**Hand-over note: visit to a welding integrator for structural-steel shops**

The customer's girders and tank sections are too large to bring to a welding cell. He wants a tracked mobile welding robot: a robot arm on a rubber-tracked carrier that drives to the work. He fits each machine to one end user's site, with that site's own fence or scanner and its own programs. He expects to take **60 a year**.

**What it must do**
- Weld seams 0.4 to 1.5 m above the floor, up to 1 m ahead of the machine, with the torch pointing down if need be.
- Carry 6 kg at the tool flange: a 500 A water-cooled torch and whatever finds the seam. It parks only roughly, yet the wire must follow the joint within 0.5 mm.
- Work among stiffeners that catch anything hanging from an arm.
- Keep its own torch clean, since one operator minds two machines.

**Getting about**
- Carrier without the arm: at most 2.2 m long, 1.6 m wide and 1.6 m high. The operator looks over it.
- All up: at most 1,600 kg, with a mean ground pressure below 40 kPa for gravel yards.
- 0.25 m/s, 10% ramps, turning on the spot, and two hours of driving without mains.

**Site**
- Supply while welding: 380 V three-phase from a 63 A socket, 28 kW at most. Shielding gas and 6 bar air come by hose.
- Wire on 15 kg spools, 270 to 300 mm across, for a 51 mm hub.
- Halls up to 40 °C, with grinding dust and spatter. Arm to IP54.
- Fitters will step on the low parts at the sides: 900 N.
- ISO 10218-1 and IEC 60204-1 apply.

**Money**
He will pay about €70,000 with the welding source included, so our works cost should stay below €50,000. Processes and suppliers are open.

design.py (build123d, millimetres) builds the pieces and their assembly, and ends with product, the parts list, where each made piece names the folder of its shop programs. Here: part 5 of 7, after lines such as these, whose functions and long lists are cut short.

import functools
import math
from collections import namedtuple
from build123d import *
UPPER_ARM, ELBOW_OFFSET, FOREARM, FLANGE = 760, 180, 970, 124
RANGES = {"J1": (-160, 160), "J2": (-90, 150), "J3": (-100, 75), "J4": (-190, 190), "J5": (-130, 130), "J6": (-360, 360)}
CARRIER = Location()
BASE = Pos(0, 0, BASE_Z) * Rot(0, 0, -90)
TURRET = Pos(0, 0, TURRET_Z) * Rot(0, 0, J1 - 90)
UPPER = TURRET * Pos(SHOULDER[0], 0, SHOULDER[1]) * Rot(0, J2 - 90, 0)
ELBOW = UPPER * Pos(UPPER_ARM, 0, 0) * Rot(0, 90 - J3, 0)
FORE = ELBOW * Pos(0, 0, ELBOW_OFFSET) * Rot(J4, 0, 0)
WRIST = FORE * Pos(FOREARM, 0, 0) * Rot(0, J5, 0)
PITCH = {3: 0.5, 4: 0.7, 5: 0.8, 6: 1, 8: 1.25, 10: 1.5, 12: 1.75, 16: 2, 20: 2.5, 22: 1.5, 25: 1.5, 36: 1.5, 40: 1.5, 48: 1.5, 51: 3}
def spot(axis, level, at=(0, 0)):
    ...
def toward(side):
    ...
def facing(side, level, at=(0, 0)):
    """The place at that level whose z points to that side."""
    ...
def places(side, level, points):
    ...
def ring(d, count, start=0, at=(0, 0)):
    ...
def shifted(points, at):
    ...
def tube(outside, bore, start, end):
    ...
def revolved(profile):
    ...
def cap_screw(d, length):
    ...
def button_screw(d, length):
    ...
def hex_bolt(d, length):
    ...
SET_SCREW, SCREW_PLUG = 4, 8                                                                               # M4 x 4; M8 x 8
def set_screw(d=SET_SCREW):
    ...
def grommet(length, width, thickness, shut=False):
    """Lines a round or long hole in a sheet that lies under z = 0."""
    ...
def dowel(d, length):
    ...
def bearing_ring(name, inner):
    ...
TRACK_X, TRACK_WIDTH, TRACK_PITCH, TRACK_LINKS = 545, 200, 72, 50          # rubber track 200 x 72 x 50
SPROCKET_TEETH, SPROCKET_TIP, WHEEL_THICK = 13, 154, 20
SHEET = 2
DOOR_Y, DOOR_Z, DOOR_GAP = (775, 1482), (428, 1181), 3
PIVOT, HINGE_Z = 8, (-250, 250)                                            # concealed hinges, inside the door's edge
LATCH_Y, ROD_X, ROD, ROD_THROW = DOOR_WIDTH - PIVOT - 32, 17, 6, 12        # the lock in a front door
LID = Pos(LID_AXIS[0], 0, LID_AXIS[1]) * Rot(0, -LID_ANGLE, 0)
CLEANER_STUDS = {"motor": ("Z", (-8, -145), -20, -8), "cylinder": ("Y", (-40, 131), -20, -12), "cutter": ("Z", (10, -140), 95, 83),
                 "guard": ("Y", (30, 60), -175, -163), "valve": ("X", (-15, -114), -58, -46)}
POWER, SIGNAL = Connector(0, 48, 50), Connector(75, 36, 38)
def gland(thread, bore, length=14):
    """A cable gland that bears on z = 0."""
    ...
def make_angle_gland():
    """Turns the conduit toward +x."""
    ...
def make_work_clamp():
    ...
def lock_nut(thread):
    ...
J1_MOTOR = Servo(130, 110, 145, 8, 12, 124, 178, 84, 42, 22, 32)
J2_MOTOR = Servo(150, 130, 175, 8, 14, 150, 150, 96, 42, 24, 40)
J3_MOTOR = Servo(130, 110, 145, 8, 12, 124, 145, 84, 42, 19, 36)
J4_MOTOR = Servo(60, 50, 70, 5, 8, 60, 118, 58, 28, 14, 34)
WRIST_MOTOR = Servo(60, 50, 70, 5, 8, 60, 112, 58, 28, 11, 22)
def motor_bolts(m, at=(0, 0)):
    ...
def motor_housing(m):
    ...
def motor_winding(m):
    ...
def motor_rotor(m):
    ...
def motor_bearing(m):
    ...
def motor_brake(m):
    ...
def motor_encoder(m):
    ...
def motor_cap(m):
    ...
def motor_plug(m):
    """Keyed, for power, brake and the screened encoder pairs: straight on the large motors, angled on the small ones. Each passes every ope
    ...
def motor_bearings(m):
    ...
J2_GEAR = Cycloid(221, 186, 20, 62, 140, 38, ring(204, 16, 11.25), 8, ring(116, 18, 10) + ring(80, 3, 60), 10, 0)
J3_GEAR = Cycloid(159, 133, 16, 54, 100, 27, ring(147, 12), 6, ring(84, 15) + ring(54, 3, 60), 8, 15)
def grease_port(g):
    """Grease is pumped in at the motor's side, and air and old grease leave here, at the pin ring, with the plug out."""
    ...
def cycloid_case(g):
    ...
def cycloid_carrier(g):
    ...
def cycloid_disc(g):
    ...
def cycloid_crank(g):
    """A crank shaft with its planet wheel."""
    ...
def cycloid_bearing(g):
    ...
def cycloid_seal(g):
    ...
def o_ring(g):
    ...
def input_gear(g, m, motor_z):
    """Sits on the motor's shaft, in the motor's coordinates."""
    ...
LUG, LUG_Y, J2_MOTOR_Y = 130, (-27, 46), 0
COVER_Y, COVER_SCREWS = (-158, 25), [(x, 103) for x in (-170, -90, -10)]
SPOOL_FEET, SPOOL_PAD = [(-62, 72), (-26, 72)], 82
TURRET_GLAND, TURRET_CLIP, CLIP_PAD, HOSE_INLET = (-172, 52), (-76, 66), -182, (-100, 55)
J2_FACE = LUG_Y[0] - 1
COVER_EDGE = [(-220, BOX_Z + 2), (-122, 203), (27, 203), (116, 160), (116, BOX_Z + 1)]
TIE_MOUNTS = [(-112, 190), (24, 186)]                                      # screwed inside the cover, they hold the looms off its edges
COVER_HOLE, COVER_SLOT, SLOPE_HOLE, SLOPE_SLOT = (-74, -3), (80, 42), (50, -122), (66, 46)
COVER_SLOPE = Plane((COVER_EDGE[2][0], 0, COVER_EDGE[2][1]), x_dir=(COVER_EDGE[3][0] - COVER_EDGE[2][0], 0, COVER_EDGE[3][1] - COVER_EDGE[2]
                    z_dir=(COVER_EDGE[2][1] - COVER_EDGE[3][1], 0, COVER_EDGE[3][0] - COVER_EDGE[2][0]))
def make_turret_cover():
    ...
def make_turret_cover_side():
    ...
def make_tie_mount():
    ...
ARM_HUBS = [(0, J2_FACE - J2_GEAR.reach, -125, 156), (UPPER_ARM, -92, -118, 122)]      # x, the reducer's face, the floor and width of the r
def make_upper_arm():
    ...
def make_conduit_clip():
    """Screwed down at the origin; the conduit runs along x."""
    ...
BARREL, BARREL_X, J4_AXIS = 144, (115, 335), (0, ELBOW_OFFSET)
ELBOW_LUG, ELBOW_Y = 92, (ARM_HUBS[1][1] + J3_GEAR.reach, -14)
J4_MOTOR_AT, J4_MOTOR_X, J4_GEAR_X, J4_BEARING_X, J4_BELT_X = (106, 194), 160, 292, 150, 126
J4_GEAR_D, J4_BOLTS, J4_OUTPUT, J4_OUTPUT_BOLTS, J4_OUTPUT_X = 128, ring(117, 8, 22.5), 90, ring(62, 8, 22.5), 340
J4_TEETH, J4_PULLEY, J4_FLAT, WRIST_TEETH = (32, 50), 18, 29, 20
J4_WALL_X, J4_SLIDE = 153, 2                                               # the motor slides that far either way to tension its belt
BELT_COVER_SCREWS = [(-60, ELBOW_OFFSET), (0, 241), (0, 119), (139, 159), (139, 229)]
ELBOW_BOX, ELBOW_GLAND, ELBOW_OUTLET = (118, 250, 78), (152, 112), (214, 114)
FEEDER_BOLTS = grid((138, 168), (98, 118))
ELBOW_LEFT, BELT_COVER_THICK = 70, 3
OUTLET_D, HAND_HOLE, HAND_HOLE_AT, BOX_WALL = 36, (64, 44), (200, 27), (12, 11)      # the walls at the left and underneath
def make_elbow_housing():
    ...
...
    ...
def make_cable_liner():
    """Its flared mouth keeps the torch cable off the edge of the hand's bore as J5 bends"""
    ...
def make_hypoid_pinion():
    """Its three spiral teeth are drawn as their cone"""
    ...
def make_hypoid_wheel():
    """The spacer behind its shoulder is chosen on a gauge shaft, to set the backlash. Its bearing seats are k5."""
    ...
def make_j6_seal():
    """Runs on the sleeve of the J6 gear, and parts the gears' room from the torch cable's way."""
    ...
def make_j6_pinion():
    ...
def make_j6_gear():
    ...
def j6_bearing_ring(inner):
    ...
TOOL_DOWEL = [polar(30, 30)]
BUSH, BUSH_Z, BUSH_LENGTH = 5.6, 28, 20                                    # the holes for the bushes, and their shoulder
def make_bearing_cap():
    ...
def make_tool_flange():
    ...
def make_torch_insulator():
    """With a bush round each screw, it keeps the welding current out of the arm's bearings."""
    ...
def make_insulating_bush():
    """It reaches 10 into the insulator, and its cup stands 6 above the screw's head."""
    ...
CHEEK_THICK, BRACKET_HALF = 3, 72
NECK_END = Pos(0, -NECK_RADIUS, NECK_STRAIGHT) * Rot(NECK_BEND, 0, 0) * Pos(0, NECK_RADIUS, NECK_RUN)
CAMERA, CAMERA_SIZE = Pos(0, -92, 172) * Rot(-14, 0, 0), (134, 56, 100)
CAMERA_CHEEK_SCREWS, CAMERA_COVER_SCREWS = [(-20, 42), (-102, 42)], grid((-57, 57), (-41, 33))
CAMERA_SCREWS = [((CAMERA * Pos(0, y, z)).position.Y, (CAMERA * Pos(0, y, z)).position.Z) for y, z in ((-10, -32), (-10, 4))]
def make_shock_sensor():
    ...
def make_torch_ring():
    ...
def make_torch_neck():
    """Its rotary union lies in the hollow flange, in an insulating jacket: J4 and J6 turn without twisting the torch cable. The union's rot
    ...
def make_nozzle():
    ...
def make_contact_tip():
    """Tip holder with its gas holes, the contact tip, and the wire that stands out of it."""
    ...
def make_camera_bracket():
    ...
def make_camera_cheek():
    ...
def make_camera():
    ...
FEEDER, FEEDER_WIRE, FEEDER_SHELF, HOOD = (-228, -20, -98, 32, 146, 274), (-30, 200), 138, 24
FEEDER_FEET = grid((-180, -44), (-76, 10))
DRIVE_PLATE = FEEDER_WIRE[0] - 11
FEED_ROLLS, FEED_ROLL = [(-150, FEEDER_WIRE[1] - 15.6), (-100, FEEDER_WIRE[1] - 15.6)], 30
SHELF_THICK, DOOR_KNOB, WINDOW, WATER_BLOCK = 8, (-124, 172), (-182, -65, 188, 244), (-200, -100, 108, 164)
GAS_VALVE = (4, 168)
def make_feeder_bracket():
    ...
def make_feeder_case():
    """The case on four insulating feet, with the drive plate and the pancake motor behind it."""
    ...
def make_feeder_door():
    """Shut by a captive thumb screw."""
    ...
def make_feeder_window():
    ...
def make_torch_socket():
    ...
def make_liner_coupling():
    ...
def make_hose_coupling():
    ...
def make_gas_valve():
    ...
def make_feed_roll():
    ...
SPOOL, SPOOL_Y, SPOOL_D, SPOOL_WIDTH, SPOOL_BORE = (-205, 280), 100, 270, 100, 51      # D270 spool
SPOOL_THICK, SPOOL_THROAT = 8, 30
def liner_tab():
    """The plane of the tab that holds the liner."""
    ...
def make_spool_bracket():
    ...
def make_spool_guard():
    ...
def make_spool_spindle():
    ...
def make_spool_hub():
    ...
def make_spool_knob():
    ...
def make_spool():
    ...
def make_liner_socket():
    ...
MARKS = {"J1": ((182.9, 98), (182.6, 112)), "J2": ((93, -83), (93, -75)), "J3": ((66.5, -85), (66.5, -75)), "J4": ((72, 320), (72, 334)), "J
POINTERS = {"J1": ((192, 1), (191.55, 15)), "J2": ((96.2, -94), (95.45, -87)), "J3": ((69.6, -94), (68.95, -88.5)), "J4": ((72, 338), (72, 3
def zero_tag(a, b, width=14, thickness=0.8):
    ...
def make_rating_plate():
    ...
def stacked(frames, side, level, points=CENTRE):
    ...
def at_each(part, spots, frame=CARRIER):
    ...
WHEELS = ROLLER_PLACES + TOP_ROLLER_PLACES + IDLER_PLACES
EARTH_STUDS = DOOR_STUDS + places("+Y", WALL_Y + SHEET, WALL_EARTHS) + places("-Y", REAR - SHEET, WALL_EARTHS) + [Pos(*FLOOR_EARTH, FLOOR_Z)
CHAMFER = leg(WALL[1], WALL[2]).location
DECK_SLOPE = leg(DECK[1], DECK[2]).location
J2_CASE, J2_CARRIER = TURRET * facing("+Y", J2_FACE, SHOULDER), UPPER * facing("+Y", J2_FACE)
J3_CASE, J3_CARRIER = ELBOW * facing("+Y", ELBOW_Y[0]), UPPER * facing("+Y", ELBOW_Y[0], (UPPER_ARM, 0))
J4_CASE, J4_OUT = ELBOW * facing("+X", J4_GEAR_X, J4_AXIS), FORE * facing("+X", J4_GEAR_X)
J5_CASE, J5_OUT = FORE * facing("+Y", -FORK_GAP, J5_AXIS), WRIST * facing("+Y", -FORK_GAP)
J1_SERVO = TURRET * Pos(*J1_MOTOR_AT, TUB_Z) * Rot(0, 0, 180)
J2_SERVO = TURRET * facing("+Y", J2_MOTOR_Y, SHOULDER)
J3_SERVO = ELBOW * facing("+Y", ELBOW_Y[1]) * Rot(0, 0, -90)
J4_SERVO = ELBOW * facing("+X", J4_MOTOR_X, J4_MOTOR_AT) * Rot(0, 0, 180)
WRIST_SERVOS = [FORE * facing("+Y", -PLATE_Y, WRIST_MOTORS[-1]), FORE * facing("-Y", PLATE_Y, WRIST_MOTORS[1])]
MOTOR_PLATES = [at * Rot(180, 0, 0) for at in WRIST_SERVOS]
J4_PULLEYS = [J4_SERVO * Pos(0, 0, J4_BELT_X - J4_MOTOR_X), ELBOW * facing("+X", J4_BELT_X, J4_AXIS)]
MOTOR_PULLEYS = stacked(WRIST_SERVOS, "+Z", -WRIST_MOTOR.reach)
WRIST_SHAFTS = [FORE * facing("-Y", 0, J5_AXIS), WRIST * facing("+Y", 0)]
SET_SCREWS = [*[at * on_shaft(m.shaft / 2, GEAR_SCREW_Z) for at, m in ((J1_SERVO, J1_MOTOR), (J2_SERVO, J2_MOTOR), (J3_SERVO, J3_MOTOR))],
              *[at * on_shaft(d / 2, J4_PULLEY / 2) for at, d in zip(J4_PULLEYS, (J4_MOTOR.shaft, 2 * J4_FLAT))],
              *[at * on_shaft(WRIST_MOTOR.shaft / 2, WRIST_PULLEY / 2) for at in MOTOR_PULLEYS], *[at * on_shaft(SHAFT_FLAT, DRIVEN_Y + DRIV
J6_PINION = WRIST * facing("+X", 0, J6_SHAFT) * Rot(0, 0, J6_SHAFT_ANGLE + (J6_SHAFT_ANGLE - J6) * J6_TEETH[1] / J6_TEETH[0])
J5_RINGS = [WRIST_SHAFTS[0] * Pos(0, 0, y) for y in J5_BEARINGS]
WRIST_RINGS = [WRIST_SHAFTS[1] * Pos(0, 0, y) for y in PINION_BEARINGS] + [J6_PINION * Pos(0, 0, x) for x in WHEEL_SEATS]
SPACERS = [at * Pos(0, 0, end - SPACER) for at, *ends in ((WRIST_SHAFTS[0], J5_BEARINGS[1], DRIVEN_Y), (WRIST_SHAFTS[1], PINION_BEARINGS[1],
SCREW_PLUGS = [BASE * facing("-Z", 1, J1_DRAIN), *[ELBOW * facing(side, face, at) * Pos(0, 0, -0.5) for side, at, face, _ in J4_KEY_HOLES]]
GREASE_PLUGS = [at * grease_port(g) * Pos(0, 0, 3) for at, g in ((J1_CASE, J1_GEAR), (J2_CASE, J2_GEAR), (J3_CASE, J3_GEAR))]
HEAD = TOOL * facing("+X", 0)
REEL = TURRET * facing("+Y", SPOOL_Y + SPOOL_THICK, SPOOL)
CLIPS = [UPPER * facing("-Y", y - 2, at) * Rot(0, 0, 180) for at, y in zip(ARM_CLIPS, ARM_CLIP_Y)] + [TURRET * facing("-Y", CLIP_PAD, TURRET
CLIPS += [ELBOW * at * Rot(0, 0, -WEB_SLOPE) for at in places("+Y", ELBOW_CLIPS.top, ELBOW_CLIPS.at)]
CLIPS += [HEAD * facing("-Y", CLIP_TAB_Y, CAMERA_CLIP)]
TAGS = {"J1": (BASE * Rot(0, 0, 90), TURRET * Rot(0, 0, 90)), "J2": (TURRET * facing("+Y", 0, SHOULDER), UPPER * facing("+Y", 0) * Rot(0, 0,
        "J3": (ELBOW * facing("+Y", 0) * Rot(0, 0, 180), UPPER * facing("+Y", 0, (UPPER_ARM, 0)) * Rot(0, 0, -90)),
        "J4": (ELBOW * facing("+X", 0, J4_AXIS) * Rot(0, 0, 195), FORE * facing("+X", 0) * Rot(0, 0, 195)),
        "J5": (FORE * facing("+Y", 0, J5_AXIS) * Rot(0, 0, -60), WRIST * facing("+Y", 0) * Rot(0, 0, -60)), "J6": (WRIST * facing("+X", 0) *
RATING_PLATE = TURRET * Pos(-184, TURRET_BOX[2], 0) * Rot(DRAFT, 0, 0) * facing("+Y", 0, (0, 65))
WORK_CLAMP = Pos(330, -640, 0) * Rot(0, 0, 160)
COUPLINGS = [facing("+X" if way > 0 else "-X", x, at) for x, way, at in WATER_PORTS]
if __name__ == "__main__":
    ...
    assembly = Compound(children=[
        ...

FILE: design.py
        J1_SERVO * motor_plug(J1_MOTOR),  # J1 motor plug-1
        *at_each(motor_bearing(J1_MOTOR), motor_bearings(J1_MOTOR), J1_SERVO),  # J1 motor bearing
        *at_each(cap_screw(8, 20), places("+Z", J1_MOTOR.flange, motor_bolts(J1_MOTOR)), J1_SERVO),  # J1 motor screw
        TURRET * make_turret_cover(),  # Turret cover-1
        TURRET * make_turret_cover_side(),  # Turret cover side-1
        TURRET * Pos(*COVER_HOLE, COVER_EDGE[1][1]) * grommet(*COVER_SLOT, SHEET),  # Pack grommet-1
        TURRET * COVER_SLOPE.location * Pos(*SLOPE_HOLE) * grommet(*SLOPE_SLOT, SHEET),  # Loom grommet-1
        *at_each(button_screw(5, 10), places("-Y", COVER_Y[0] - SHEET, COVER_SCREWS + TIE_MOUNTS), TURRET),  # Turret cover screw
        *at_each(make_tie_mount(), places("+Y", COVER_Y[0], TIE_MOUNTS), TURRET),  # Tie mount
        J2_CASE * cycloid_case(J2_GEAR),  # J2 reducer case-1
        J2_CARRIER * cycloid_carrier(J2_GEAR),  # J2 reducer carrier-1
        *at_each(cycloid_disc(J2_GEAR), [Pos(0, 0, z - J2_GEAR.reach) for z in (24, 36)], J2_CARRIER),  # J2 cycloid disc
        *at_each(cycloid_crank(J2_GEAR), places("+Z", 0, ring(2 * J2_GEAR.crank, 3)), J2_CARRIER),  # J2 crank
        *at_each(cycloid_bearing(J2_GEAR), [Pos(0, 0, z - J2_GEAR.reach) for z in (12, 49)], J2_CASE),  # J2 main bearing
        J2_CASE * Pos(0, 0, 6.5 - J2_GEAR.reach) * cycloid_seal(J2_GEAR),  # J2 lip seal-1
        J2_CASE * Pos(0, 0, 3.5) * o_ring(J2_GEAR),  # J2 O-ring-1
        J2_SERVO * input_gear(J2_GEAR, J2_MOTOR, J2_MOTOR_Y - J2_FACE),  # J2 input gear-1
        *at_each(cap_screw(8, 35), places("-Z", -J2_GEAR.flange, J2_GEAR.bolts), J2_CASE),  # J2 case screw
        J2_SERVO * motor_housing(J2_MOTOR),  # J2 motor housing-1
        J2_SERVO * motor_winding(J2_MOTOR),  # J2 motor winding-1
        J2_SERVO * motor_rotor(J2_MOTOR),  # J2 motor rotor-1
        J2_SERVO * motor_brake(J2_MOTOR),  # J2 motor brake-1
        J2_SERVO * motor_encoder(J2_MOTOR),  # J2 motor encoder-1
        J2_SERVO * motor_cap(J2_MOTOR),  # J2 motor cap-1
        J2_SERVO * motor_plug(J2_MOTOR),  # J2 motor plug-1
        *at_each(motor_bearing(J2_MOTOR), motor_bearings(J2_MOTOR), J2_SERVO),  # J2 motor bearing
        *at_each(cap_screw(8, 30), places("+Z", J2_MOTOR.flange, motor_bolts(J2_MOTOR)), J2_SERVO),  # J2 motor screw
        UPPER * make_upper_arm(),  # Upper arm-1
        *at_each(tube(18, 10.5, 0, 1.6), places("-Y", ARM_HUBS[0][2], J2_GEAR.output_bolts), UPPER),  # J2 washer
        *at_each(cap_screw(10, 50), places("-Y", ARM_HUBS[0][2] - 1.6, J2_GEAR.output_bolts), UPPER),  # J2 output screw
        J3_CASE * cycloid_case(J3_GEAR),  # J3 reducer case-1
        J3_CARRIER * cycloid_carrier(J3_GEAR),  # J3 reducer carrier-1
        *at_each(cycloid_disc(J3_GEAR), [Pos(0, 0, z - J3_GEAR.reach) for z in (24, 36)], J3_CARRIER),  # J3 cycloid disc
        *at_each(cycloid_crank(J3_GEAR), places("+Z", 0, ring(2 * J3_GEAR.crank, 3)), J3_CARRIER),  # J3 crank
        *at_each(cycloid_bearing(J3_GEAR), [Pos(0, 0, z - J3_GEAR.reach) for z in (12, 49)], J3_CASE),  # J3 main bearing
        J3_CASE * Pos(0, 0, 6.5 - J3_GEAR.reach) * cycloid_seal(J3_GEAR),  # J3 lip seal-1
        J3_CASE * Pos(0, 0, 3.5) * o_ring(J3_GEAR),  # J3 O-ring-1
        J3_SERVO * input_gear(J3_GEAR, J3_MOTOR, ELBOW_Y[1] - ELBOW_Y[0]),  # J3 input gear-1
        *at_each(cap_screw(6, 30), places("-Z", -J3_GEAR.flange, J3_GEAR.bolts), J3_CASE),  # J3 case screw
        *at_each(tube(15, 8.4, 0, 1.6), places("-Y", ARM_HUBS[1][2], shifted(J3_GEAR.output_bolts, (UPPER_ARM, 0))), UPPER),  # J3 washer
        *at_each(cap_screw(8, 40), places("-Y", ARM_HUBS[1][2] - 1.6, shifted(J3_GEAR.output_bolts, (UPPER_ARM, 0))), UPPER),  # J3 output screw
        ELBOW * make_elbow_housing(),  # Elbow housing-1
        J3_SERVO * motor_housing(J3_MOTOR),  # J3 motor housing-1
        J3_SERVO * motor_winding(J3_MOTOR),  # J3 motor winding-1
        J3_SERVO * motor_rotor(J3_MOTOR),  # J3 motor rotor-1
        J3_SERVO * motor_brake(J3_MOTOR),  # J3 motor brake-1
        J3_SERVO * motor_encoder(J3_MOTOR),  # J3 motor encoder-1
        J3_SERVO * motor_cap(J3_MOTOR),  # J3 motor cap-1
        J3_SERVO * motor_plug(J3_MOTOR),  # J3 motor plug-1
        *at_each(motor_bearing(J3_MOTOR), motor_bearings(J3_MOTOR), J3_SERVO),  # J3 motor bearing
        *at_each(cap_screw(8, 25), places("+Z", J3_MOTOR.flange, motor_bolts(J3_MOTOR)), J3_SERVO),  # J3 motor screw
        ELBOW * facing("-Y", -74, ELBOW_GLAND) * gland(36, 31),  # Elbow gland-1
        ELBOW * facing("-Z", ELBOW_BOX[2], HAND_HOLE_AT) * grommet(*HAND_HOLE, BOX_WALL[1], shut=True),  # Hand hole plug-1
        TURRET * facing("-Y", COVER_Y[0] - 1, TURRET_GLAND) * make_angle_gland(),  # Angle gland-1
        WORK_CLAMP * make_work_clamp(),  # Work clamp-1
        *at_each(make_conduit_clip(), CLIPS),  # Conduit clip
        *at_each(button_screw(5, 10), stacked(CLIPS, "+Z", 2)),  # Clip screw
        J4_CASE * make_j4_gear_case(),  # J4 gear case-1
        J4_CASE * tube(*J4_ROLLERS),  # J4 crossed roller bearing-1
        J4_CASE * tube(*J4_BALLS),  # J4 generator bearing-1
        J4_CASE * Pos(0, 0, J4_SEAL[2]) * j4_seal(*J4_SEAL),  # J4 lip seal-1
        J4_CASE * Pos(0, 0, J4_FRONT_SEAL[3]) * Rot(180, 0, 0) * j4_seal(*J4_FRONT_SEAL),  # J4 front seal-1
        J4_OUT * make_j4_flexspline(),  # J4 flexspline-1
        J4_CASE * make_j4_wave_generator(),  # J4 wave generator-1
        *at_each(cap_screw(5, 25), places("+Z", 12, J4_BOLTS), J4_CASE),  # J4 case screw
        ELBOW * facing("+X", J4_BELT_X, J4_AXIS) * make_j4_input_shaft(),  # J4 input shaft-1
        ELBOW * facing("+X", J4_BEARING_X, J4_AXIS) * bearing_ring("6812", True),  # J4 bearing inner-1
        ELBOW * facing("+X", J4_BEARING_X, J4_AXIS) * bearing_ring("6812", False),  # J4 bearing outer-1
        J4_PULLEYS[1] * make_j4_pulley(),  # J4 pulley-1
        J4_SERVO * motor_housing(J4_MOTOR),  # J4 motor housing-1
        J4_SERVO * motor_winding(J4_MOTOR),  # J4 motor winding-1
        J4_SERVO * motor_rotor(J4_MOTOR),  # J4 motor rotor-1
        J4_SERVO * motor_brake(J4_MOTOR),  # J4 motor brake-1
        J4_SERVO * motor_encoder(J4_MOTOR),  # J4 motor encoder-1
        J4_SERVO * motor_cap(J4_MOTOR),  # J4 motor cap-1
        J4_SERVO * motor_plug(J4_MOTOR),  # J4 motor plug-1
        *at_each(motor_bearing(J4_MOTOR), motor_bearings(J4_MOTOR), J4_SERVO),  # J4 motor bearing
        ELBOW * facing("-X", J4_WALL_X, J4_MOTOR_AT) * make_j4_nut_plate(),  # J4 nut plate-1
        *at_each(cap_screw(5, 20), places("+Z", J4_MOTOR.flange, motor_bolts(J4_MOTOR)), J4_SERVO),  # J4 motor screw
        J4_PULLEYS[0] * motor_pulley(J4_TEETH[0], J4_PULLEY, J4_MOTOR),  # J4 motor pulley-1
        ELBOW * facing("+X", J4_BELT_X + 2) * belt(J4_MOTOR_AT, J4_TEETH[0], J4_AXIS, J4_TEETH[1], 14),  # J4 belt-1
        ELBOW * make_belt_cover(),  # Belt cover-1
        ELBOW * facing("-X", BARREL_X[0] - BELT_COVER_THICK, J4_AXIS) * make_tube_bush(),  # Tube bush-1
        *at_each(set_screw(SCREW_PLUG), SCREW_PLUGS + GREASE_PLUGS),  # Screw plug

        *at_each(button_screw(4, 10), places("-X", BARREL_X[0] - BELT_COVER_THICK, BELT_COVER_SCREWS), ELBOW),  # Belt cover screw
        FORE * make_forearm_neck(),  # Forearm neck-1
        FORE * facing("-X", J4_TUBE_END) * make_j4_guide_tube(),  # J4 guide tube-1
        *at_each(cap_screw(5, 20), places("+X", NECK_WALL_X, J4_OUTPUT_BOLTS), FORE),  # J4 output screw
        FORE * make_fork(),  # Fork-1
        *at_each(dowel(6, 14), places("+X", NECK_X[1] - 8, FORK_DOWELS), FORE),  # Fork dowel
        *at_each(cap_screw(6, 25), places("+X", FORK_WALL_X, FORK_BOLTS), FORE),  # Fork screw
        *at_each(motor_housing(WRIST_MOTOR), WRIST_SERVOS),  # Wrist motor housing
        *at_each(motor_winding(WRIST_MOTOR), WRIST_SERVOS),  # Wrist motor winding
        *at_each(motor_rotor(WRIST_MOTOR), WRIST_SERVOS),  # Wrist motor rotor
        *at_each(motor_brake(WRIST_MOTOR), WRIST_SERVOS),  # Wrist motor brake
        *at_each(motor_encoder(WRIST_MOTOR), WRIST_SERVOS),  # Wrist motor encoder
        *at_each(motor_cap(WRIST_MOTOR), WRIST_SERVOS),  # Wrist motor cap
        *at_each(motor_plug(WRIST_MOTOR), WRIST_SERVOS),  # Wrist motor plug
        *at_each(motor_bearing(WRIST_MOTOR), [servo * at for servo in WRIST_SERVOS for at in motor_bearings(WRIST_MOTOR)]),  # Wrist motor bearing
        *at_each(make_motor_plate(), MOTOR_PLATES),  # Motor plate
        *at_each(cap_screw(5, 14), stacked(WRIST_SERVOS, "+Z", WRIST_MOTOR.flange, motor_bolts(WRIST_MOTOR))),  # Wrist motor screw
        *at_each(button_screw(4, 12), stacked(MOTOR_PLATES, "+Z", PLATE_THICK, PLATE_SCREWS)),  # Motor plate screw
        *at_each(motor_pulley(WRIST_TEETH, WRIST_PULLEY, WRIST_MOTOR), MOTOR_PULLEYS),  # Wrist motor pulley
        *at_each(make_wrist_pulley(), stacked(WRIST_SHAFTS, "+Z", DRIVEN_Y)),  # Wrist pulley
        *at_each(tube(14, 4.3, 0, 1.5), stacked(WRIST_SHAFTS, "+Z", DRIVEN_SEAT)),  # Pulley washer
        *at_each(button_screw(4, 10), stacked(WRIST_SHAFTS, "+Z", DRIVEN_SEAT + 1.5)),  # Pulley screw
        *at_each(tube(13.5, WRIST_SHAFT + 0.1, 0, SPACER), SPACERS),  # Wrist spacer
        *at_each(set_screw(), SET_SCREWS),  # Set screw
        FORE * facing("-Y", -BELT_Y - 3) * belt(WRIST_MOTORS[-1], WRIST_TEETH, J5_AXIS, WRIST_TEETH, 9),  # J5 belt-1
        FORE * facing("-Y", BELT_Y + 12) * belt(WRIST_MOTORS[1], WRIST_TEETH, J5_AXIS, WRIST_TEETH, 9),  # J6 belt-1
        FORE * make_right_cheek_cover(),  # Right cheek cover-1
        FORE * make_left_cheek_cover(),  # Left cheek cover-1
        *at_each(cap_screw(4, 16), places("-Y", -COVER_SEAT, CHEEK_SCREWS) + places("+Y", COVER_SEAT, CHEEK_SCREWS), FORE),  # Cheek screw
        J5_CASE * make_j5_gear_case(),  # J5 gear case-1
        J5_CASE * tube(72, 58, 8, 15),  # J5 crossed roller bearing-1
        J5_OUT * make_j5_flexspline(),  # J5 flexspline-1
        J5_CASE * make_j5_wave_generator(),  # J5 wave generator-1
        *at_each(cap_screw(4, 20), places("-Z", FORK_GAP - J5_HOUSING_Y[1], J5_BOLTS), J5_CASE),  # J5 case screw
        *at_each(cap_screw(4, 16), places("+Y", -24, J5_OUTPUT_BOLTS), WRIST),  # J5 output screw
        WRIST_SHAFTS[0] * make_j5_input_shaft(),  # J5 input shaft-1
        WRIST_SHAFTS[0] * make_j5_bearing_housing(),  # J5 bearing housing-1
        *at_each(bearing_ring("7900", True), J5_RINGS),  # J5 bearing inner
        *at_each(bearing_ring("7900", False), J5_RINGS),  # J5 bearing outer
        WRIST * make_wrist_body(),  # Wrist body-1
        WRIST * facing("+Y", 0) * make_trunnion(),  # Trunnion-1
        *at_each(cap_screw(3, 30), places("+Z", TRUNNION_Y[1], TRUNNION_SCREWS), WRIST_SHAFTS[1]),  # Trunnion screw
        WRIST * facing("+Y", 61) * bearing_ring("6808", True),  # Trunnion bearing inner-1
        WRIST * facing("+Y", 61) * bearing_ring("6808", False),  # Trunnion bearing outer-1
        *at_each(bearing_ring("7000", True), WRIST_RINGS),  # Wrist bearing inner
        *at_each(bearing_ring("7000", False), WRIST_RINGS),  # Wrist bearing outer
        WRIST * facing("+X", J6_ROOM_X - J6_SEAL[2]) * make_j6_seal(),  # J6 lip seal-1
        WRIST * facing("+X", HAND_X[1]) * tube(107, 96.5, 0, 0.6),  # Cap gasket-1
        WRIST_SHAFTS[1] * make_hypoid_pinion(),  # Hypoid pinion-1
        J6_PINION * make_hypoid_wheel(),  # Hypoid wheel-1
        J6_PINION * Pos(0, 0, WHEEL_SEATS[1] - BEARING_SLEEVE[2]) * make_bearing_sleeve(),  # Bearing sleeve-1
        WRIST * facing("+X", 0) * make_cable_liner(),  # Cable liner-1
        WRIST * facing("+X", -41, J6_SHAFT) * revolved([(0, 0), (15.15, 0), (15.15, 5), (14.8, 6), (13, 6), (13, 2), (0, 2)]),  # Wrist end cap-1
        J6_PINION * Pos(0, 0, J6_GEAR_X) * make_j6_pinion(),  # J6 pinion-1
        HEAD * Pos(0, 0, J6_GEAR_X - FLANGE) * make_j6_gear(),  # J6 gear-1
        HEAD * Pos(0, 0, J6_BEARING_X - FLANGE) * j6_bearing_ring(True),  # J6 bearing inner-1
        WRIST * facing("+X", J6_BEARING_X) * j6_bearing_ring(False),  # J6 bearing outer-1
        WRIST * facing("+X", 0) * make_bearing_cap(),  # Bearing cap-1
        *at_each(button_screw(4, 30), places("+X", 119, J6_OUTER_BOLTS), WRIST),  # Bearing cap screw
        HEAD * make_tool_flange(),  # Tool flange-1
        *at_each(cap_screw(4, 30), places("+Z", -4.5, J6_INNER_BOLTS), HEAD),  # Tool flange screw
        HEAD * Pos(*TOOL_DOWEL[0], -8) * dowel(4, 16),  # Tool dowel-1
        HEAD * make_torch_insulator(),  # Torch insulator-1
        HEAD * make_camera_bracket(),  # Camera bracket-1
        HEAD * make_shock_sensor(),  # Shock sensor-1
        *at_each(make_insulating_bush(), places("+Z", BUSH_Z, TOOL_BOLTS), HEAD),  # Insulating bush
        *at_each(cap_screw(4, 35), places("+Z", BUSH_Z + 2, TOOL_BOLTS), HEAD),  # Torch screw
        HEAD * make_torch_ring(),  # Torch ring-1
        HEAD * make_torch_neck(),  # Torch neck-1
        HEAD * NECK_END * make_nozzle(),  # Nozzle-1
        HEAD * NECK_END * make_contact_tip(),  # Contact tip-1
        *at_each(make_camera_cheek(), [HEAD * Pos(x, 0, 0) for x in (-BRACKET_HALF - CHEEK_THICK, BRACKET_HALF)]),  # Camera cheek
        *at_each(button_screw(4, 8), places("-X", -BRACKET_HALF - CHEEK_THICK, CAMERA_CHEEK_SCREWS) + places("+X", BRACKET_HALF + CHEEK_THICK, CAMERA_CHEEK_SCREWS), HEAD),  # Camera cheek screw
        HEAD * CAMERA * make_camera(),  # Camera-1
        *at_each(button_screw(5, 10), places("-X", -BRACKET_HALF - CHEEK_THICK, CAMERA_SCREWS) + places("+X", BRACKET_HALF + CHEEK_THICK, CAMERA_SCREWS), HEAD),  # Camera screw
        ELBOW * make_feeder_bracket(),  # Feeder bracket-1
        *at_each(cap_screw(8, 20), places("+Y", ELBOW_LEFT + 2 + SHELF_THICK, FEEDER_BOLTS), ELBOW),  # Feeder bracket screw
        ELBOW * make_feeder_case(),  # Feeder case-1
        ELBOW * make_feeder_door(),  # Feeder door-1
        ELBOW * make_feeder_window(),  # Feeder window-1
        *at_each(make_feed_roll(), places("+Y", DRIVE_PLATE, FEED_ROLLS), ELBOW),  # Feed roll
        ELBOW * facing("+X", FEEDER[1], GAS_VALVE) * make_gas_valve(),  # Gas valve-1
        ELBOW * facing("+X", FEEDER[1], FEEDER_WIRE) * make_torch_socket(),  # Torch socket-1
        ELBOW * facing("-X", FEEDER[0], FEEDER_WIRE) * make_liner_coupling(),  # Liner coupling-1
        *at_each(make_hose_coupling(), COUPLINGS[:2], ELBOW),  # Hot water coupling
        *at_each(make_hose_coupling(), COUPLINGS[2:], ELBOW),  # Cold water coupling
        *at_each(cap_screw(6, 16), places("-Z", FEEDER_SHELF - SHELF_THICK, FEEDER_FEET), ELBOW),  # Feeder screw
        TURRET * make_spool_bracket(),  # Spool bracket-1
        *at_each(cap_screw(8, 20), places("+Z", SPOOL_PAD + SPOOL_THICK, SPOOL_FEET), TURRET),  # Spool bracket screw
        REEL * make_spool_guard(),  # Spool guard-1
        REEL * make_spool_spindle(),  # Spool spindle-1
        REEL * make_spool_hub(),  # Spool hub-1
        REEL * make_spool_knob(),  # Spool knob-1
        TURRET * facing("-Y", SPOOL_Y, SPOOL) * hex_bolt(12, 30),  # Spool bolt-1
        REEL * make_spool(),  # Spool-1
        REEL * tube(254, 144, 19, 9 + SPOOL_WIDTH),  # Wire coil-1
        TURRET * liner_tab().location * make_liner_socket(),  # Liner socket-1
        TURRET * liner_tab().location * Pos(0, 0, -SPOOL_THICK - 5) * lock_nut(16),  # Liner nut-1
        TAGS["J1"][0] * zero_tag(*MARKS["J1"]),  # J1 zero mark-1
        TAGS["J1"][1] * zero_tag(*POINTERS["J1"]),  # J1 zero pointer-1
        TAGS["J2"][0] * zero_tag(*MARKS["J2"]),  # J2 zero mark-1
        TAGS["J2"][1] * zero_tag(*POINTERS["J2"]),  # J2 zero pointer-1
        TAGS["J3"][0] * zero_tag(*MARKS["J3"]),  # J3 zero mark-1
        TAGS["J3"][1] * zero_tag(*POINTERS["J3"]),  # J3 zero pointer-1
        TAGS["J4"][0] * zero_tag(*MARKS["J4"]),  # J4 zero mark-1
        TAGS["J4"][1] * zero_tag(*POINTERS["J4"]),  # J4 zero pointer-1
        TAGS["J5"][0] * zero_tag(*MARKS["J5"]),  # J5 zero mark-1
        TAGS["J5"][1] * zero_tag(*POINTERS["J5"]),  # J5 zero pointer-1
        TAGS["J6"][0] * zero_tag(*MARKS["J6"]),  # J6 zero mark-1
        TAGS["J6"][1] * zero_tag(*POINTERS["J6"]),  # J6 zero pointer-1
        RATING_PLATE * make_rating_plate(),  # Rating plate-1
    ])

    YELLOW, ORANGE, BLACK = "#e3b322 paint", "#f0501e paint", "black paint"
    SERVOS = {"J1": "AC servo motor 130, 220 V 1.5 kW, 7.2 N m, 3500 rpm at most, with shaft seal, 24 V brake, 23-bit absolute encoder and keyed plug",
              "J2": "AC servo motor 150, 220 V 2 kW, 9.6 N m, 3500 rpm at most, with shaft seal, 24 V brake, 23-bit absolute encoder and keyed plug",
              "J3": "AC servo motor 130, 220 V 1 kW, 4.8 N m, 3500 rpm at most, with shaft seal, 24 V brake, 23-bit absolute encoder and keyed plug",
              "J4": "AC servo motor 60, 220 V 400 W, 1.27 N m, 5000 rpm at most, with 24 V brake, 23-bit absolute encoder and keyed plug",
              "Wrist": "AC servo motor 60, 220 V 200 W, 0.64 N m, 5000 rpm at most, with 24 V brake, 23-bit absolute encoder and keyed plug"}
    RATIOS = {"J1": 118, "centre": 36.75, "J2": 121, "J3": 126, "J4": 50, "J5": 80, "J6": 12}
    REDUCERS = {"J1": "hollow cycloidal reducer 100C with centre gear and pinion, 118:1", "J2": "cycloidal reducer 125N, 121:1", "J3": "cycloidal reducer 42N, 126:1",
                "J4": "large-bore strain wave reducer with crossed roller bearing, 50:1", "J5": "flat strain wave reducer 20 with crossed roller bearing, 80:1",
                "J6": "hypoid reducer set, 3 and 36 teeth, offset 6"}
    ANGULAR = {"7900": "sealed angular contact ball bearing 7900, 10 x 22 x 6", "7000": "sealed angular contact ball bearing 7000, 10 x 26 x 8"}
    SEALED = {"6004": "sealed ball bearing 6004-2RS C3, 20 x 42 x 12, greased for life"}
    TAPERED = "tapered roller bearing 30204, 20 x 47 x 15.25"
    ROD_LOCK = "two-point rod lock for cabinet doors, self-locking at both ends of its throw"
    ARM_CONNECTOR = "keyed circular power connector, size 32, 10 contacts of 23 A and 26 of 13 A, 500 V"
    SIGNAL_CONNECTOR = "keyed and screened circular signal connector, size 24, 55 contacts of 5 A and an eight-core screened contact for gigabit Ethernet"
    SAFETY_CONNECTOR = "keyed circular connector, 19 pins, 24 V"
    TEACH_PENDANT = "teach pendant 24 V 10 W with 8 inch screen, enabling switch, emergency stop, key switch for teach and automatic, override button and 7 m of cord"
    FILTER_MAT = "filter mat G3 in a rim of magnet strip, "
    TRAVEL_DRIVE = "geared brushless motor 72 V 1.5 kW, 80:1, with brake"
    CLEANING_STATION = "torch cleaning station with reamer, sprayer and wire cutter, 6 bar, valves 24 V 5 W"
    TORCH = "water-cooled robot torch 500 A with endless rotary union, neck 22 degrees, wire 0.8 to 1.6"
    WIRE_FEEDER = "four-roll robot wire feeder 24 V 100 W with gas valve, wire 0.8 to 1.6"
    SPOOL_HUB, WIRE_SPOOL = "spool hub 51 with friction brake", "spool D270 with 15 kg of welding wire 1.2"
    COUNT = {
        "Cross tube": 2, "Inner track plate": 2, "Outer track plate": 2, "Tension plate": 2, "Rail": 2, "Floor rib": 8, "Floor nut": 32, "Pedestal rib": 2,
        "Pedestal web": 2, "Bumper stay": 2, "Travel gearmotor": 2, "Travel output": 2, "Gearmotor screw": 16, "Sprocket": 2, "Sprocket screw": 16, "Roller": 10,
        "Top roller": 2, "Roller axle": 12, "Idler hub": 2, "Idler": 2, "Idler screw": 12, "Idler axle": 2, "Wheel bearing inner": 24, "Wheel bearing outer": 24,
        "Idler bearing inner": 4, "Idler bearing outer": 4, "Seal sleeve": 28, "Idler yoke": 2, "Tension bolt": 2, "Tension nut": 2, "Axle bolt": 14, "Idler shim": 2,
        "Guard stud": 14, "Track": 2, "Track guard": 2, "Guard screw": 14, "Battery": 4, "Floor screw": 32, "Large servo drive": 3, "Small servo drive": 3,
        "Panel nut": 28, "Panel grommet": 2, "Panel screw": 22, "Rail screw": 2, "Cable duct": 2, "Duct screw": 4, "End clamp": 2, "Board standoff": 4, "Board screw": 4,
        "Side panel": 2, "Hump cheek": 2, "Bumper wing": 2, "Bumper end": 2, "Side screw": 10, "Bumper screw": 2, "Front door": 2, "Rear door": 2, "Hinge bracket": 8,
        "Hinge barrel": 8, "Door latch": 2, "Door catch": 2, "Catch stud": 4, "Catch nut": 4, "Earth stud": 9, "Earth lug": 9, "Earth nut": 9, "Lid hinge base": 2,
        "Lid hinge leaf": 2, "Lid hinge nut": 4, "Lid hinge screw": 4, "Lid stud": 8, "Lid nut": 8, "Headlamp": 2, "Headlamp reflector": 2, "Lamp nut": 4, "Lamp screw": 4,
        "Battery hatch": 2, "Hatch nut": 8, "Hatch screw": 8, "Bumper sensor": 2, "Antenna": 2, "Antenna nut": 2, "Beacon nut": 3, "Cleaner screw": 4, "Fan": 6,
        "Fan screw": 24, "Regulator": 2, "Switch nut": 8, "Hose gland": 2, "Hose gland nut": 2, "Base dowel": 2, "Base washer": 4, "Base bolt": 4, "J1 cycloid disc": 2,
        "J1 crank": 3, "J1 main bearing": 2, "J1 output screw": 15, "J1 case screw": 9, "J1 motor bearing": 2, "J1 motor screw": 4, "Turret cover screw": 5,
        "J2 cycloid disc": 2, "J2 crank": 3, "J2 main bearing": 2, "J2 case screw": 16, "J2 motor bearing": 2, "J2 motor screw": 4, "J2 washer": 21, "J2 output screw": 21,
        "J3 cycloid disc": 2, "J3 crank": 3, "J3 main bearing": 2, "J3 case screw": 12, "J3 washer": 18, "J3 output screw": 18, "J3 motor bearing": 2, "J3 motor screw": 4,
        "Conduit clip": 7, "Clip screw": 7, "J4 case screw": 8, "J4 motor bearing": 2, "J4 motor screw": 4, "Belt cover screw": 5, "J4 output screw": 8, "Fork dowel": 2,
        "Fork screw": 6, "Wrist motor housing": 2, "Wrist motor winding": 2, "Wrist motor rotor": 2, "Wrist motor brake": 2, "Wrist motor encoder": 2,
        "Wrist motor cap": 2, "Wrist motor bearing": 4, "Motor plate": 2, "Wrist motor screw": 8, "Motor plate screw": 8, "Wrist motor pulley": 2, "Wrist pulley": 2,
        "Set screw": 9, "Cheek screw": 12, "J5 case screw": 8, "J5 output screw": 8, "Wrist bearing inner": 4, "Wrist bearing outer": 4, "Bearing cap screw": 7,
        "Tool flange screw": 8, "Insulating bush": 6, "Torch screw": 6, "Camera cheek": 2, "Camera cheek screw": 4, "Camera screw": 4, "Feeder bracket screw": 4,
        "Feed roll": 2, "Hot water coupling": 2, "Cold water coupling": 2, "Feeder screw": 4, "Spool bracket screw": 2, "Wrist motor plug": 2, "Screw plug": 6,
        "Pulley washer": 2, "Pulley screw": 2, "Wrist spacer": 6, "J5 bearing inner": 2, "J5 bearing outer": 2, "Axle packer": 14, "Lock case": 2, "Lock rod": 4,
        "Lock stud": 8, "Lock case nut": 8, "Door strip": 2, "Arm socket screw": 8, "Stop button": 2, "Panel brace": 2, "Brace screw": 4, "Retractor screw": 6, "Well end": 2,
        "Sill": 2, "Sill washer": 6, "Sill screw": 6, "Side packer": 10, "Blanking screw": 4, "Blanking nut": 4, "Wheel seal": 28, "Fan guard": 6,
        "Grease nipple": 3, "Trunnion screw": 3, "Tie mount": 2, "Safety socket": 2}

    def copies(*names):
        """All copies of each piece named; a copy's own name stands for itself."""
        return [copy for name in names for copy in ([name] if name.rpartition("-")[2].isdigit() else [f"{name}-{k + 1}" for k in range(COUNT.get(name, 1))])]

    def made(folder, material, finish, **more):
        return {"folder": folder, "material": material, "finish": finish, **more}

    def unit(what, finish, material, grams, **more):
        return {"bought": what, "finish": finish, "material": material, "grams": grams, **more}

    def thread(male, d, start, end, at=(0, 0), axis="Z"):
        return {"male": male, "d": d, "pitch": PITCH[d], "from": spot(axis, start, at), "to": spot(axis, end, at)}

    def tapped(points, d, start, end):
        return [thread(False, d, start, end, at) for at in points]

    def hub_thread(bore, level):
        return [thread(False, SET_SCREW, -bore / 2, -bore / 2 - SET_SCREW, (0, level), "X")]

    def cleaner_thread(male, name):
        across, at, face, end = CLEANER_STUDS[name]
        return thread(male, 6, face, end, at, across)

    def port_thread(g):
        return [{**thread(False, SCREW_PLUG, 0, 0), "from": point(grease_port(g)), "to": point(grease_port(g), z=-5.5)}]

    def neck_thread(male, d, start):
        return {**thread(male, d, 0, 0), "from": point(NECK_END, z=start), "to": point(NECK_END, z=14)}

    def point(frame, x=0, y=0, z=0):
        return (frame * Pos(x, y, z)).position

    def way(frame, x=0, y=0, z=0):
        return (point(frame, x, y, z) - frame.position).normalized()

    def hinge(name, on, moves, frame, **more):
        """About the z of that frame."""
        return {"name": name, "type": "hinge", "on": on, "moves": moves, "at": frame.position, "axis": way(frame, z=1), **more}

    def axis(name, on, moves, frame, drawn):
        return hinge(name, on, moves, frame, range=[end - drawn for end in RANGES[name]])

    def pose(*angles):
        return dict(zip(RANGES, angles))

    def put(names, frame=None, side="+Z", travel=0):
        step = {"put": [copy for name in ([names] if isinstance(names, str) else names) for copy in ([name] if name[0] == "@" else copies(name))]}
        return {**step, "from": way(frame, *toward(side)), "travel": travel} if frame else step

    def from_under(names, side, travel):
        """Up into the body, and then outward on to its wall."""
        return {**put(names), "path": [toward(side) * travel, [0, 0, -900]]}

    def group(name, *steps):
        return {"group": name, "steps": list(steps)}

    def joined(how, *pairs):
        """Each copy of the first piece with the second; where both have several, in their order."""
        rows = [(copies(a), copies(b)) for a, b in pairs]
        return [[copy, b[k * len(b) // len(a)], how] for a, b in rows for k, copy in enumerate(a)]

    def motor(name):
        return [f"{name} motor {part}" for part in ("housing", "winding", "rotor", "brake", "encoder", "cap", "plug", "bearing")]

    def reducer(name):
        return [f"{name} {part}" for part in ("reducer case", "reducer carrier", "cycloid disc", "crank", "main bearing", "lip seal", "O-ring")]

    def numbered(names, *numbers):
        return [f"{name}-{k}" for name in names for k in numbers]

    def wheel_rings(k):
        """The inner and outer ring of each of a wheel's two bearings."""
        name, k = ("Wheel", k) if k <= 12 else ("Idler", k - 12)
        return [numbered([f"{name} bearing inner", f"{name} bearing outer"], n) for n in (2 * k - 1, 2 * k)]

    def wheel_seals(k):
        return numbered(["Wheel seal"], 2 * k - 1, 2 * k)

    def wheel(k, shell, axle):
        """A roller on its axle, two bearings, two sleeves and two seals; an idler has its shim too. The room behind each seal is packed with grease."""
        at, rings = WHEELS[k - 1], wheel_rings(k)
        shim = [put(f"Idler shim-{k - 12}", at, "+Z", 40)] if k > 12 else []
        ends = zip(numbered(["Seal sleeve"], 2 * k - 1, 2 * k), wheel_seals(k), ("-Z", "+Z"))
        return [put(shell), put(rings[0], at, "-Z", 30), put(axle, at, "+Z", 110), *shim, put(rings[1], at, "+Z", 40), *[put(name, at, side, 25) for *names, side in ends for name in names]]

    def lock(k, travel=30):
        return put(f"Set screw-{k}", SET_SCREWS[k - 1], "+Z", travel)

    def earth(*numbers):
        return [put(f"Earth {part}-{k}", EARTH_STUDS[k - 1], "+Z", 14) for k in numbers for part in ("stud", "lug", "nut")]

    WHEEL_PARTS = [*zip(copies("Roller", "Top roller", "Idler hub"), copies("Roller axle", "Idler axle"))]
    WHEEL_BODIES = [f"roller {k}" for k in range(1, 11)] + ["top roller 1", "top roller 2", "right idler", "left idler"]
    IDLER_PARTS = {f"Idler hub-{k}": [f"Idler-{k}", *numbered(["Idler screw"], *range(6 * k - 5, 6 * k + 1))] for k in (1, 2)}
    HANDS = [(1, "right", "-X", "+X"), (2, "left", "+X", "-X")]
    DOOR_BODIES = ["right front door", "left front door", "right rear door", "left rear door"]
    DOOR_COPIES = [[door, *numbered(["Hinge barrel"], 2 * k - 1, 2 * k), *numbered(["Earth stud", "Earth lug", "Earth nut"], k)] for k, door in enumerate(copies("Front door", "Rear door"), 1)]
    for k in (1, 2):
        DOOR_COPIES[k - 1] += numbered(["Door latch", "Lock case"], k) + numbered(["Lock stud", "Lock case nut"], *range(4 * k - 3, 4 * k + 1))
        DOOR_COPIES[k + 1] += [f"Door strip-{k}"]
    ROD_BODIES = ["right upper rod", "right lower rod", "left lower rod", "left upper rod"]
    # A front door opens once its rods are drawn, and a rear door after the front one.
    UNLOCKED = [dict.fromkeys(ROD_BODIES[2 * k:2 * k + 2], ROD_THROW) for k in range(2)]
    UNLOCKED += [{**drawn, front: 90} for drawn, front in zip(UNLOCKED, DOOR_BODIES)]
    DOOR_OPEN = round(2 * math.degrees(math.atan2(PIVOT + DOOR_GAP, PIVOT)), 1)
    RAIL_UNITS = ["Breaker", "Drive breaker", "Charger breaker", "Contactor", "Safety relay", "Battery fuses", "Power supply", "PLC", "Charger"]
    TRAVEL = 400
    TRAVEL_TURN = 360 * TRAVEL / (SPROCKET_TEETH * TRACK_PITCH)
    C = CARRIER

    frame_order = [
        put("Cross tube"), *[put(f"Inner track plate-{k}", C, out, 150) for k, _, out, _ in HANDS], put("Front tube", C, "-Z", 200),
        *[put(f"Tension plate-{k}", C, out, 130) for k, _, out, _ in HANDS], *[put(f"Outer track plate-{k}", C, out, 40) for k, _, out, _ in HANDS],
        put("Rail", C, "+Z", 50), put("Floor rib", C, "+Z", 140), group("floor", put("Floor"), put("Floor nut", C, "-Z", 30)), put("@floor", C, "+Z", 50),
        put("Bumper stay", C, "-Y", 140), *earth(9),
        put("Pedestal rib", C, "+Z", 20), put("Pedestal web", C, "+Z", 120), put("Pedestal top", C, "+Z", 20),
        put("Hose retractor", C, "-Z", 55), put(copies("Retractor screw")[:2], C, "-Z", 20)]

    track_order = [
        *[step for k, _, out, inward in HANDS for step in (
            {"put": numbered(["Travel gearmotor", "Travel output"], k), "path": [toward(inward) * 66, [0, 0, -300]]},
            put(numbered(["Gearmotor screw"], *range(8 * k - 7, 8 * k + 1)), C, out, 40), put(f"Sprocket-{k}", C, out, 120),
            put(numbered(["Sprocket screw"], *range(8 * k - 7, 8 * k + 1)), C, out, 40))],
        put("Tension nut", C, "-Y", 20), put("Tension bolt", C, "-Y", 240),
        *[step for k, (shell, axle) in enumerate(WHEEL_PARTS[:12], 1) for step in (
            group(f"wheel {k}", *wheel(k, shell, axle)), put(f"@wheel {k}", C, "-Z", 120) if k <= 10 else {"put": [f"@wheel {k}"], "path": [[0, 0, 80], toward(HANDS[k - 11][2]) * 220]})],
        *[step for k, _, out, _ in HANDS for step in (
            group(f"idler {k}", *wheel(12 + k, *WHEEL_PARTS[11 + k]), put(f"Idler-{k}", C, out, 60), put(numbered(["Idler screw"], *range(6 * k - 5, 6 * k + 1)), C, out, 35),
                  put(f"Idler yoke-{k}", C, "+Y", 180)), put(f"@idler {k}", C, "-Y", 280))],
        *[step for k, _, out, inward in HANDS for step in (
            put(numbered(["Axle bolt"], *range(7 * k - 6, 7 * k + 1)), C, inward, 45),
            put(numbered(["Axle packer"], *range(7 * k - 6, 7 * k - 1), 7 * k), C, "-Z", 90), put(f"Axle packer-{7 * k - 1}", C, "+Z", 70), put(numbered(["Guard stud"], *range(7 * k - 6, 7 * k + 1)), C, out, 40),
            {"put": [f"Track-{k}"], "in_place": "wound"}, put(f"Track guard-{k}", C, out, 40), put(numbered(["Guard screw"], *range(7 * k - 6, 7 * k + 1)), C, out, 20))]]
    cabinet_order = [
        put(["Arm socket", "Signal socket"], C, "+Y", 40), put("Arm socket screw", C, "+Y", 20),
        *[{"put": copies(name), "path": [[0, -20, 0], [-x, -140, 0], [0, 0, 130]]} for name, x in (("Signal plug", SIGNAL.x), ("Arm plug", POWER.x))],
        put("Floor grommet", C, "+Z", 12), group("panel", put("Control panel"), put(["Panel nut", "Board standoff"], C, "-X", 15), put("Panel grommet", C, "+X", 10)),
        put(["Welder", "Cooler", "Transformer", "@panel"], C, "+Z", 600), put(copies("Floor screw")[:16], C, "+Z", 800),
        {"put": copies("Panel brace"), "path": [[-10, 0, 10], [0, 0, 800]]}, put("Hose guide", C, "+Z", 20), put(["Brace screw-1", "Brace screw-2", *copies("Retractor screw")[2:]], C, "+Z", 60),
        put(["Brace screw-3", "Brace screw-4"], C, "+X", 15),
        put("Brake board", C, "+X", 20), put("Board screw", C, "+X", 12),
        put(["Top hat rail", "Cable duct"], C, "+X", 20), put(["Rail screw", "Duct screw"], C, "+X", 70), *[put(name, C, "+X", 160) for name in RAIL_UNITS + ["End clamp"]],
        put(["Large servo drive", "Small servo drive", "Motion controller", "Computer", "Travel controller", "Encoder battery", "Travel contactor"], C, "+X", 200), put("Panel screw", C, "+X", 200),
        group("base", put("Base"), group("J1 reducer", put([*reducer("J1"), "J1 centre gear"]), put("Screw plug-4", GREASE_PLUGS[0], "+Z", 30)), put("@J1 reducer", BASE, "+Z", 120),
              put("J1 output screw", BASE, "-Z", 30), put("J1 guide tube", BASE, "+Z", 110),
              put("Screw plug-1", BASE, "-Z", 12), put("J1 buffer", BASE, "+Z", 25), put("Buffer screw", BASE, "+Z", 40)),
        put("Base dowel", C, "+Z", 20), put("@base", C, "+Z", 40), put("Base washer", C, "+Z", 10), put("Base bolt", C, "+Z", 50), put("Floor plug", C, "-Z", 12),
        group("body", put("Deck"), put("Hatch nut", C, "-Z", 10), put("Lamp nut", C, "+Y", 10), put("Fence", C, "+Z", 20), put("Front wall", C, "+Y", 20),
              group("roof", put("Roof"), put("Lid hinge nut", C, "-Z", 10), put("Screen well", C, "-Z", 20), put("Well end", C, "-Z", 100)), put("@roof", C, "+Y", 20), *earth(5, 6, 7, 8),
              put("Hump cheek", C, "+Z", 20), put("Hump", C, "+Z", 120),
              *[step for k, _, out, inward in HANDS for step in (
                  group(f"side {k}", put(f"Side panel-{k}"), *[step for n, door in ((k, f"Front door-{k}"), (k + 2, f"Rear door-{k}")) for step in (
                      group(f"door {n}", put(door), put(numbered(["Hinge barrel", "Hinge bracket"], 2 * n - 1, 2 * n), C, inward, 40), *earth(n),
                            put(numbered(["Lock stud"], *range(4 * k - 3, 4 * k + 1)) if n == k else f"Door strip-{k}", C, inward, 25)), put(f"@door {n}", C, inward, 40))],
                        put(f"Sill-{k}", C, inward, 40)),
                  put(f"@side {k}", C, out, 60))],
              *[step for k, _, out, inward in HANDS for step in (
                  put(numbered(["Catch stud"], 2 * k - 1, 2 * k), C, inward, 12), from_under(f"Door catch-{k}", inward, 70), put(numbered(["Catch nut"], 2 * k - 1, 2 * k), C, inward, 12),
                  put(f"Door latch-{k}", C, out, 35), from_under([f"Lock case-{k}", *numbered(["Lock rod"], 2 * k - 1, 2 * k)], inward, 70),
                  put(numbered(["Lock case nut"], *range(4 * k - 3, 4 * k + 1)), C, inward, 7))],
              put("Stop button-2", C, "+Z", 140), put("Switch nut-6", C, "-Z", 50),
              put("Well grommet", C, "+Z", 10),
              put(["Headlamp", "Headlamp reflector"], C, "-Y", 60), put("Lamp screw", C, "-Y", 15), put("Hose grommet", DECK_SLOPE, "-Z", 15),
              put("Antenna", CHAMFER, "-Z", 20), put("Antenna nut", CHAMFER, "+Z", 20), put("Receiver aerial", C, "+Z", 20), put("Aerial nut", C, "-Z", 15),
              put(["Beacon base", "Beacon dome"], C, "+Z", 20), put("Beacon nut", C, "-Z", 15), put("Blanking screw", CHAMFER, "-Z", 12), put("Blanking nut", CHAMFER, "+Z", 10),
              put([f"Cleaner {part}" for part in ("body", "motor", "cylinder", "cutter", "guard", "valve")], C, "-Y", 30), put("Cleaner screw", C, "+Y", 20),
              put("Fan", C, "-Y", 20), put("Fan guard", C, "+Y", 10), put("Fan screw", C, "+Y", 15), put(["Stop button-1", "Isolator", "Battery switch", "Supply gland", "Hose gland"], C, "+Y", 80),
              put(["Regulator", "Switch nut-1", "Switch nut-2", "Switch nut-3", "Supply gland nut", "Hose gland nut"], C, "-Y", 80), put(["Switch nut-4", "Switch nut-5"], C, "+Y", 50),
              put("Safety socket-2", C, "+Y", 25), put("Switch nut-8", C, "-Y", 20),
              put(["Deck gland", "Safety socket-1"], C, "+Z", 25), put(["Deck gland nut", "Switch nut-7"], C, "-Z", 20),
              from_under(["Louvre filter", "Louvre filter magnet"], "+Y", 120), from_under(["Intake filter", "Intake filter magnet"], "-Y", 120)),
        put("@body", C, "+Z", 900), put("Side packer", C, "-Z", 20),
        # The batteries go in through their hatches, the way they are changed.
        *[{"put": [f"Battery-{k}"], "path": [[0, 0, 5], toward(inward) * 270, [0, 0, 900]]} for k, inward in ((1, "+X"), (4, "-X"))],
        put(["Battery-2", "Battery-3"], C, "+Z", 900), put(copies("Floor screw")[16:], C, "+Z", 250),
        {"put": ["Battery hatch-1"], "path": [[0, 0, 10], [0, -15, 0], [0, 0, 30], [260, 0, 0], [0, 0, 650]]}, {"put": ["Battery hatch-2"], "path": [[0, 0, 10], [0, -15, 0], [0, 0, 650]]}, put("Hatch screw", C, "+Z", 660),
        # The doors stand open for the sills' screws.
        *[{"put": numbered([name], 3 * k - 2, 3 * k - 1, 3 * k), "path": [[0, 0, 40], toward(out) * 100], "aside": dict.fromkeys(DOOR_COPIES[k - 1] + DOOR_COPIES[k + 1] + numbered(["Lock rod"], 2 * k - 1, 2 * k), toward(out) * 350)}
          for k, _, out, _ in HANDS for name in ("Sill washer", "Sill screw")],
        *[put(numbered(["Side screw"], *range(5 * k - 4, 5 * k + 1)), C, out, 15) for k, _, out, _ in HANDS],
        group("bumper", put("Bumper"), put("Bumper wing", C, "-Z", 40), *[put(f"Bumper end-{k}", C, out, 20) for k, _, out, _ in HANDS], put("Bumper sensor", C, "-Y", 30)),
        put("@bumper", C, "-Y", 160), put("Bumper screw", C, "-Y", 15), put("Keyboard", C, "+Z", 80),
        group("screen", put("Lid"), put("Lid stud", LID, "-Z", 15), put(["Lid hinge base", "Lid hinge leaf", "Screen"], LID, "-Z", 20), put("Lid nut", LID, "-Z", 10)),
        put("@screen", C, "+Z", 30), put("Lid hinge screw", C, "+Z", 10)]
    arm_order = [
        group("turret", put("Turret"), put("Tube seal", TURRET, "-Z", 40), put("Grease nipple-1", TURRET, "+Z", 12), put("Grease nipple-2", TURRET, "-X", 12), put("Pack grip", TURRET, "-X", 25)), put("@turret", TURRET, "+Z", 60), put("J1 case screw", TURRET, "+Z", 140),
        group("J1 motor", put(motor("J1")), put("J1 pinion", J1_SERVO, "-Z", 30), lock(1, 10)), put("@J1 motor", TURRET, "+Z", 150), put("J1 motor screw", TURRET, "+Z", 30),
        put(reducer("J2"), TURRET, "-Y", 20), put("J2 case screw", TURRET, "-Y", 40), put("Screw plug-5", GREASE_PLUGS[1], "+Z", 8),
        group("J2 motor", put(motor("J2")), put("J2 input gear", J2_SERVO, "-Z", 40), lock(2, 10)), put("@J2 motor", TURRET, "+Y", 125), put("J2 motor screw", TURRET, "+Y", 35),
        group("turret cover", put("Turret cover"), put("Turret cover side", TURRET, "-Y", 10), put("Tie mount", TURRET, "+Y", 10), put(copies("Turret cover screw")[3:], TURRET, "-Y", 12), put("Pack grommet", TURRET, "+Z", 10),
              put("Loom grommet", TURRET * COVER_SLOPE.location, "+Z", 10)), put("@turret cover", TURRET, "+Z", 120), put(copies("Turret cover screw")[:3], TURRET, "-Y", 12),
        put("Upper arm", UPPER, "-Y", 20), put("J2 washer", UPPER, "-Y", 10), put("J2 output screw", UPPER, "-Y", 60),
        group("elbow", put("Elbow housing"), put(reducer("J3"), ELBOW, "-Y", 20), put("J3 case screw", ELBOW, "-Y", 35), put("Screw plug-6", GREASE_PLUGS[2], "+Z", 8), put("Grease nipple-3", ELBOW, "-X", 12),
              group("J3 motor", put(motor("J3")), put("J3 input gear", J3_SERVO, "-Z", 40), lock(3, 10)), put("@J3 motor", ELBOW, "+Y", 80), put("J3 motor screw", ELBOW, "+Y", 30),
              # The J4 input shaft is pressed in while the wave generator stands on a tube anvil, so that no force passes the balls.
              group("J4 gear", put(["J4 gear case", "J4 crossed roller bearing", "J4 generator bearing", "J4 lip seal", "J4 front seal", "J4 flexspline", "J4 wave generator"]), put("J4 input shaft", ELBOW, "-X", 20)),
              put("@J4 gear", ELBOW, "+X", 215), put("J4 case screw", ELBOW, "+X", 60), put(["J4 bearing inner", "J4 bearing outer"], ELBOW, "-X", 50),
              put("J4 nut plate", ELBOW, "-X", 45), put(motor("J4"), ELBOW, "+X", 40), put("J4 motor screw", ELBOW, "+X", 25),
              put(["J4 motor pulley", "J4 pulley"], ELBOW, "-X", 40), lock(4, 40), lock(5, 45), put("Screw plug-2", ELBOW, "+Y", 12), put("Screw plug-3", ELBOW, "-Y", 12), {"put": ["J4 belt-1"], "in_place": "wound"},
              put("Belt cover", ELBOW, "-X", 10), put("Belt cover screw", ELBOW, "-X", 12), put("Tube bush", ELBOW, "-X", 12), put("Elbow gland", ELBOW, "-Y", 20),
              put("Hand hole plug", ELBOW, "-Z", 20)),
        put("@elbow", ELBOW, "+Y", 20), put("J3 washer", ELBOW, "-Y", 10), put("J3 output screw", ELBOW, "-Y", 60),
        group("neck", put("Forearm neck"), put("J4 guide tube", FORE, "-X", 20), put("Fork dowel", FORE, "+X", 15)), put("@neck", FORE, "+X", 240), put("J4 output screw", FORE, "+X", 230),
        put("Fork", FORE, "+X", 20), put("Fork screw", FORE, "+X", 30),
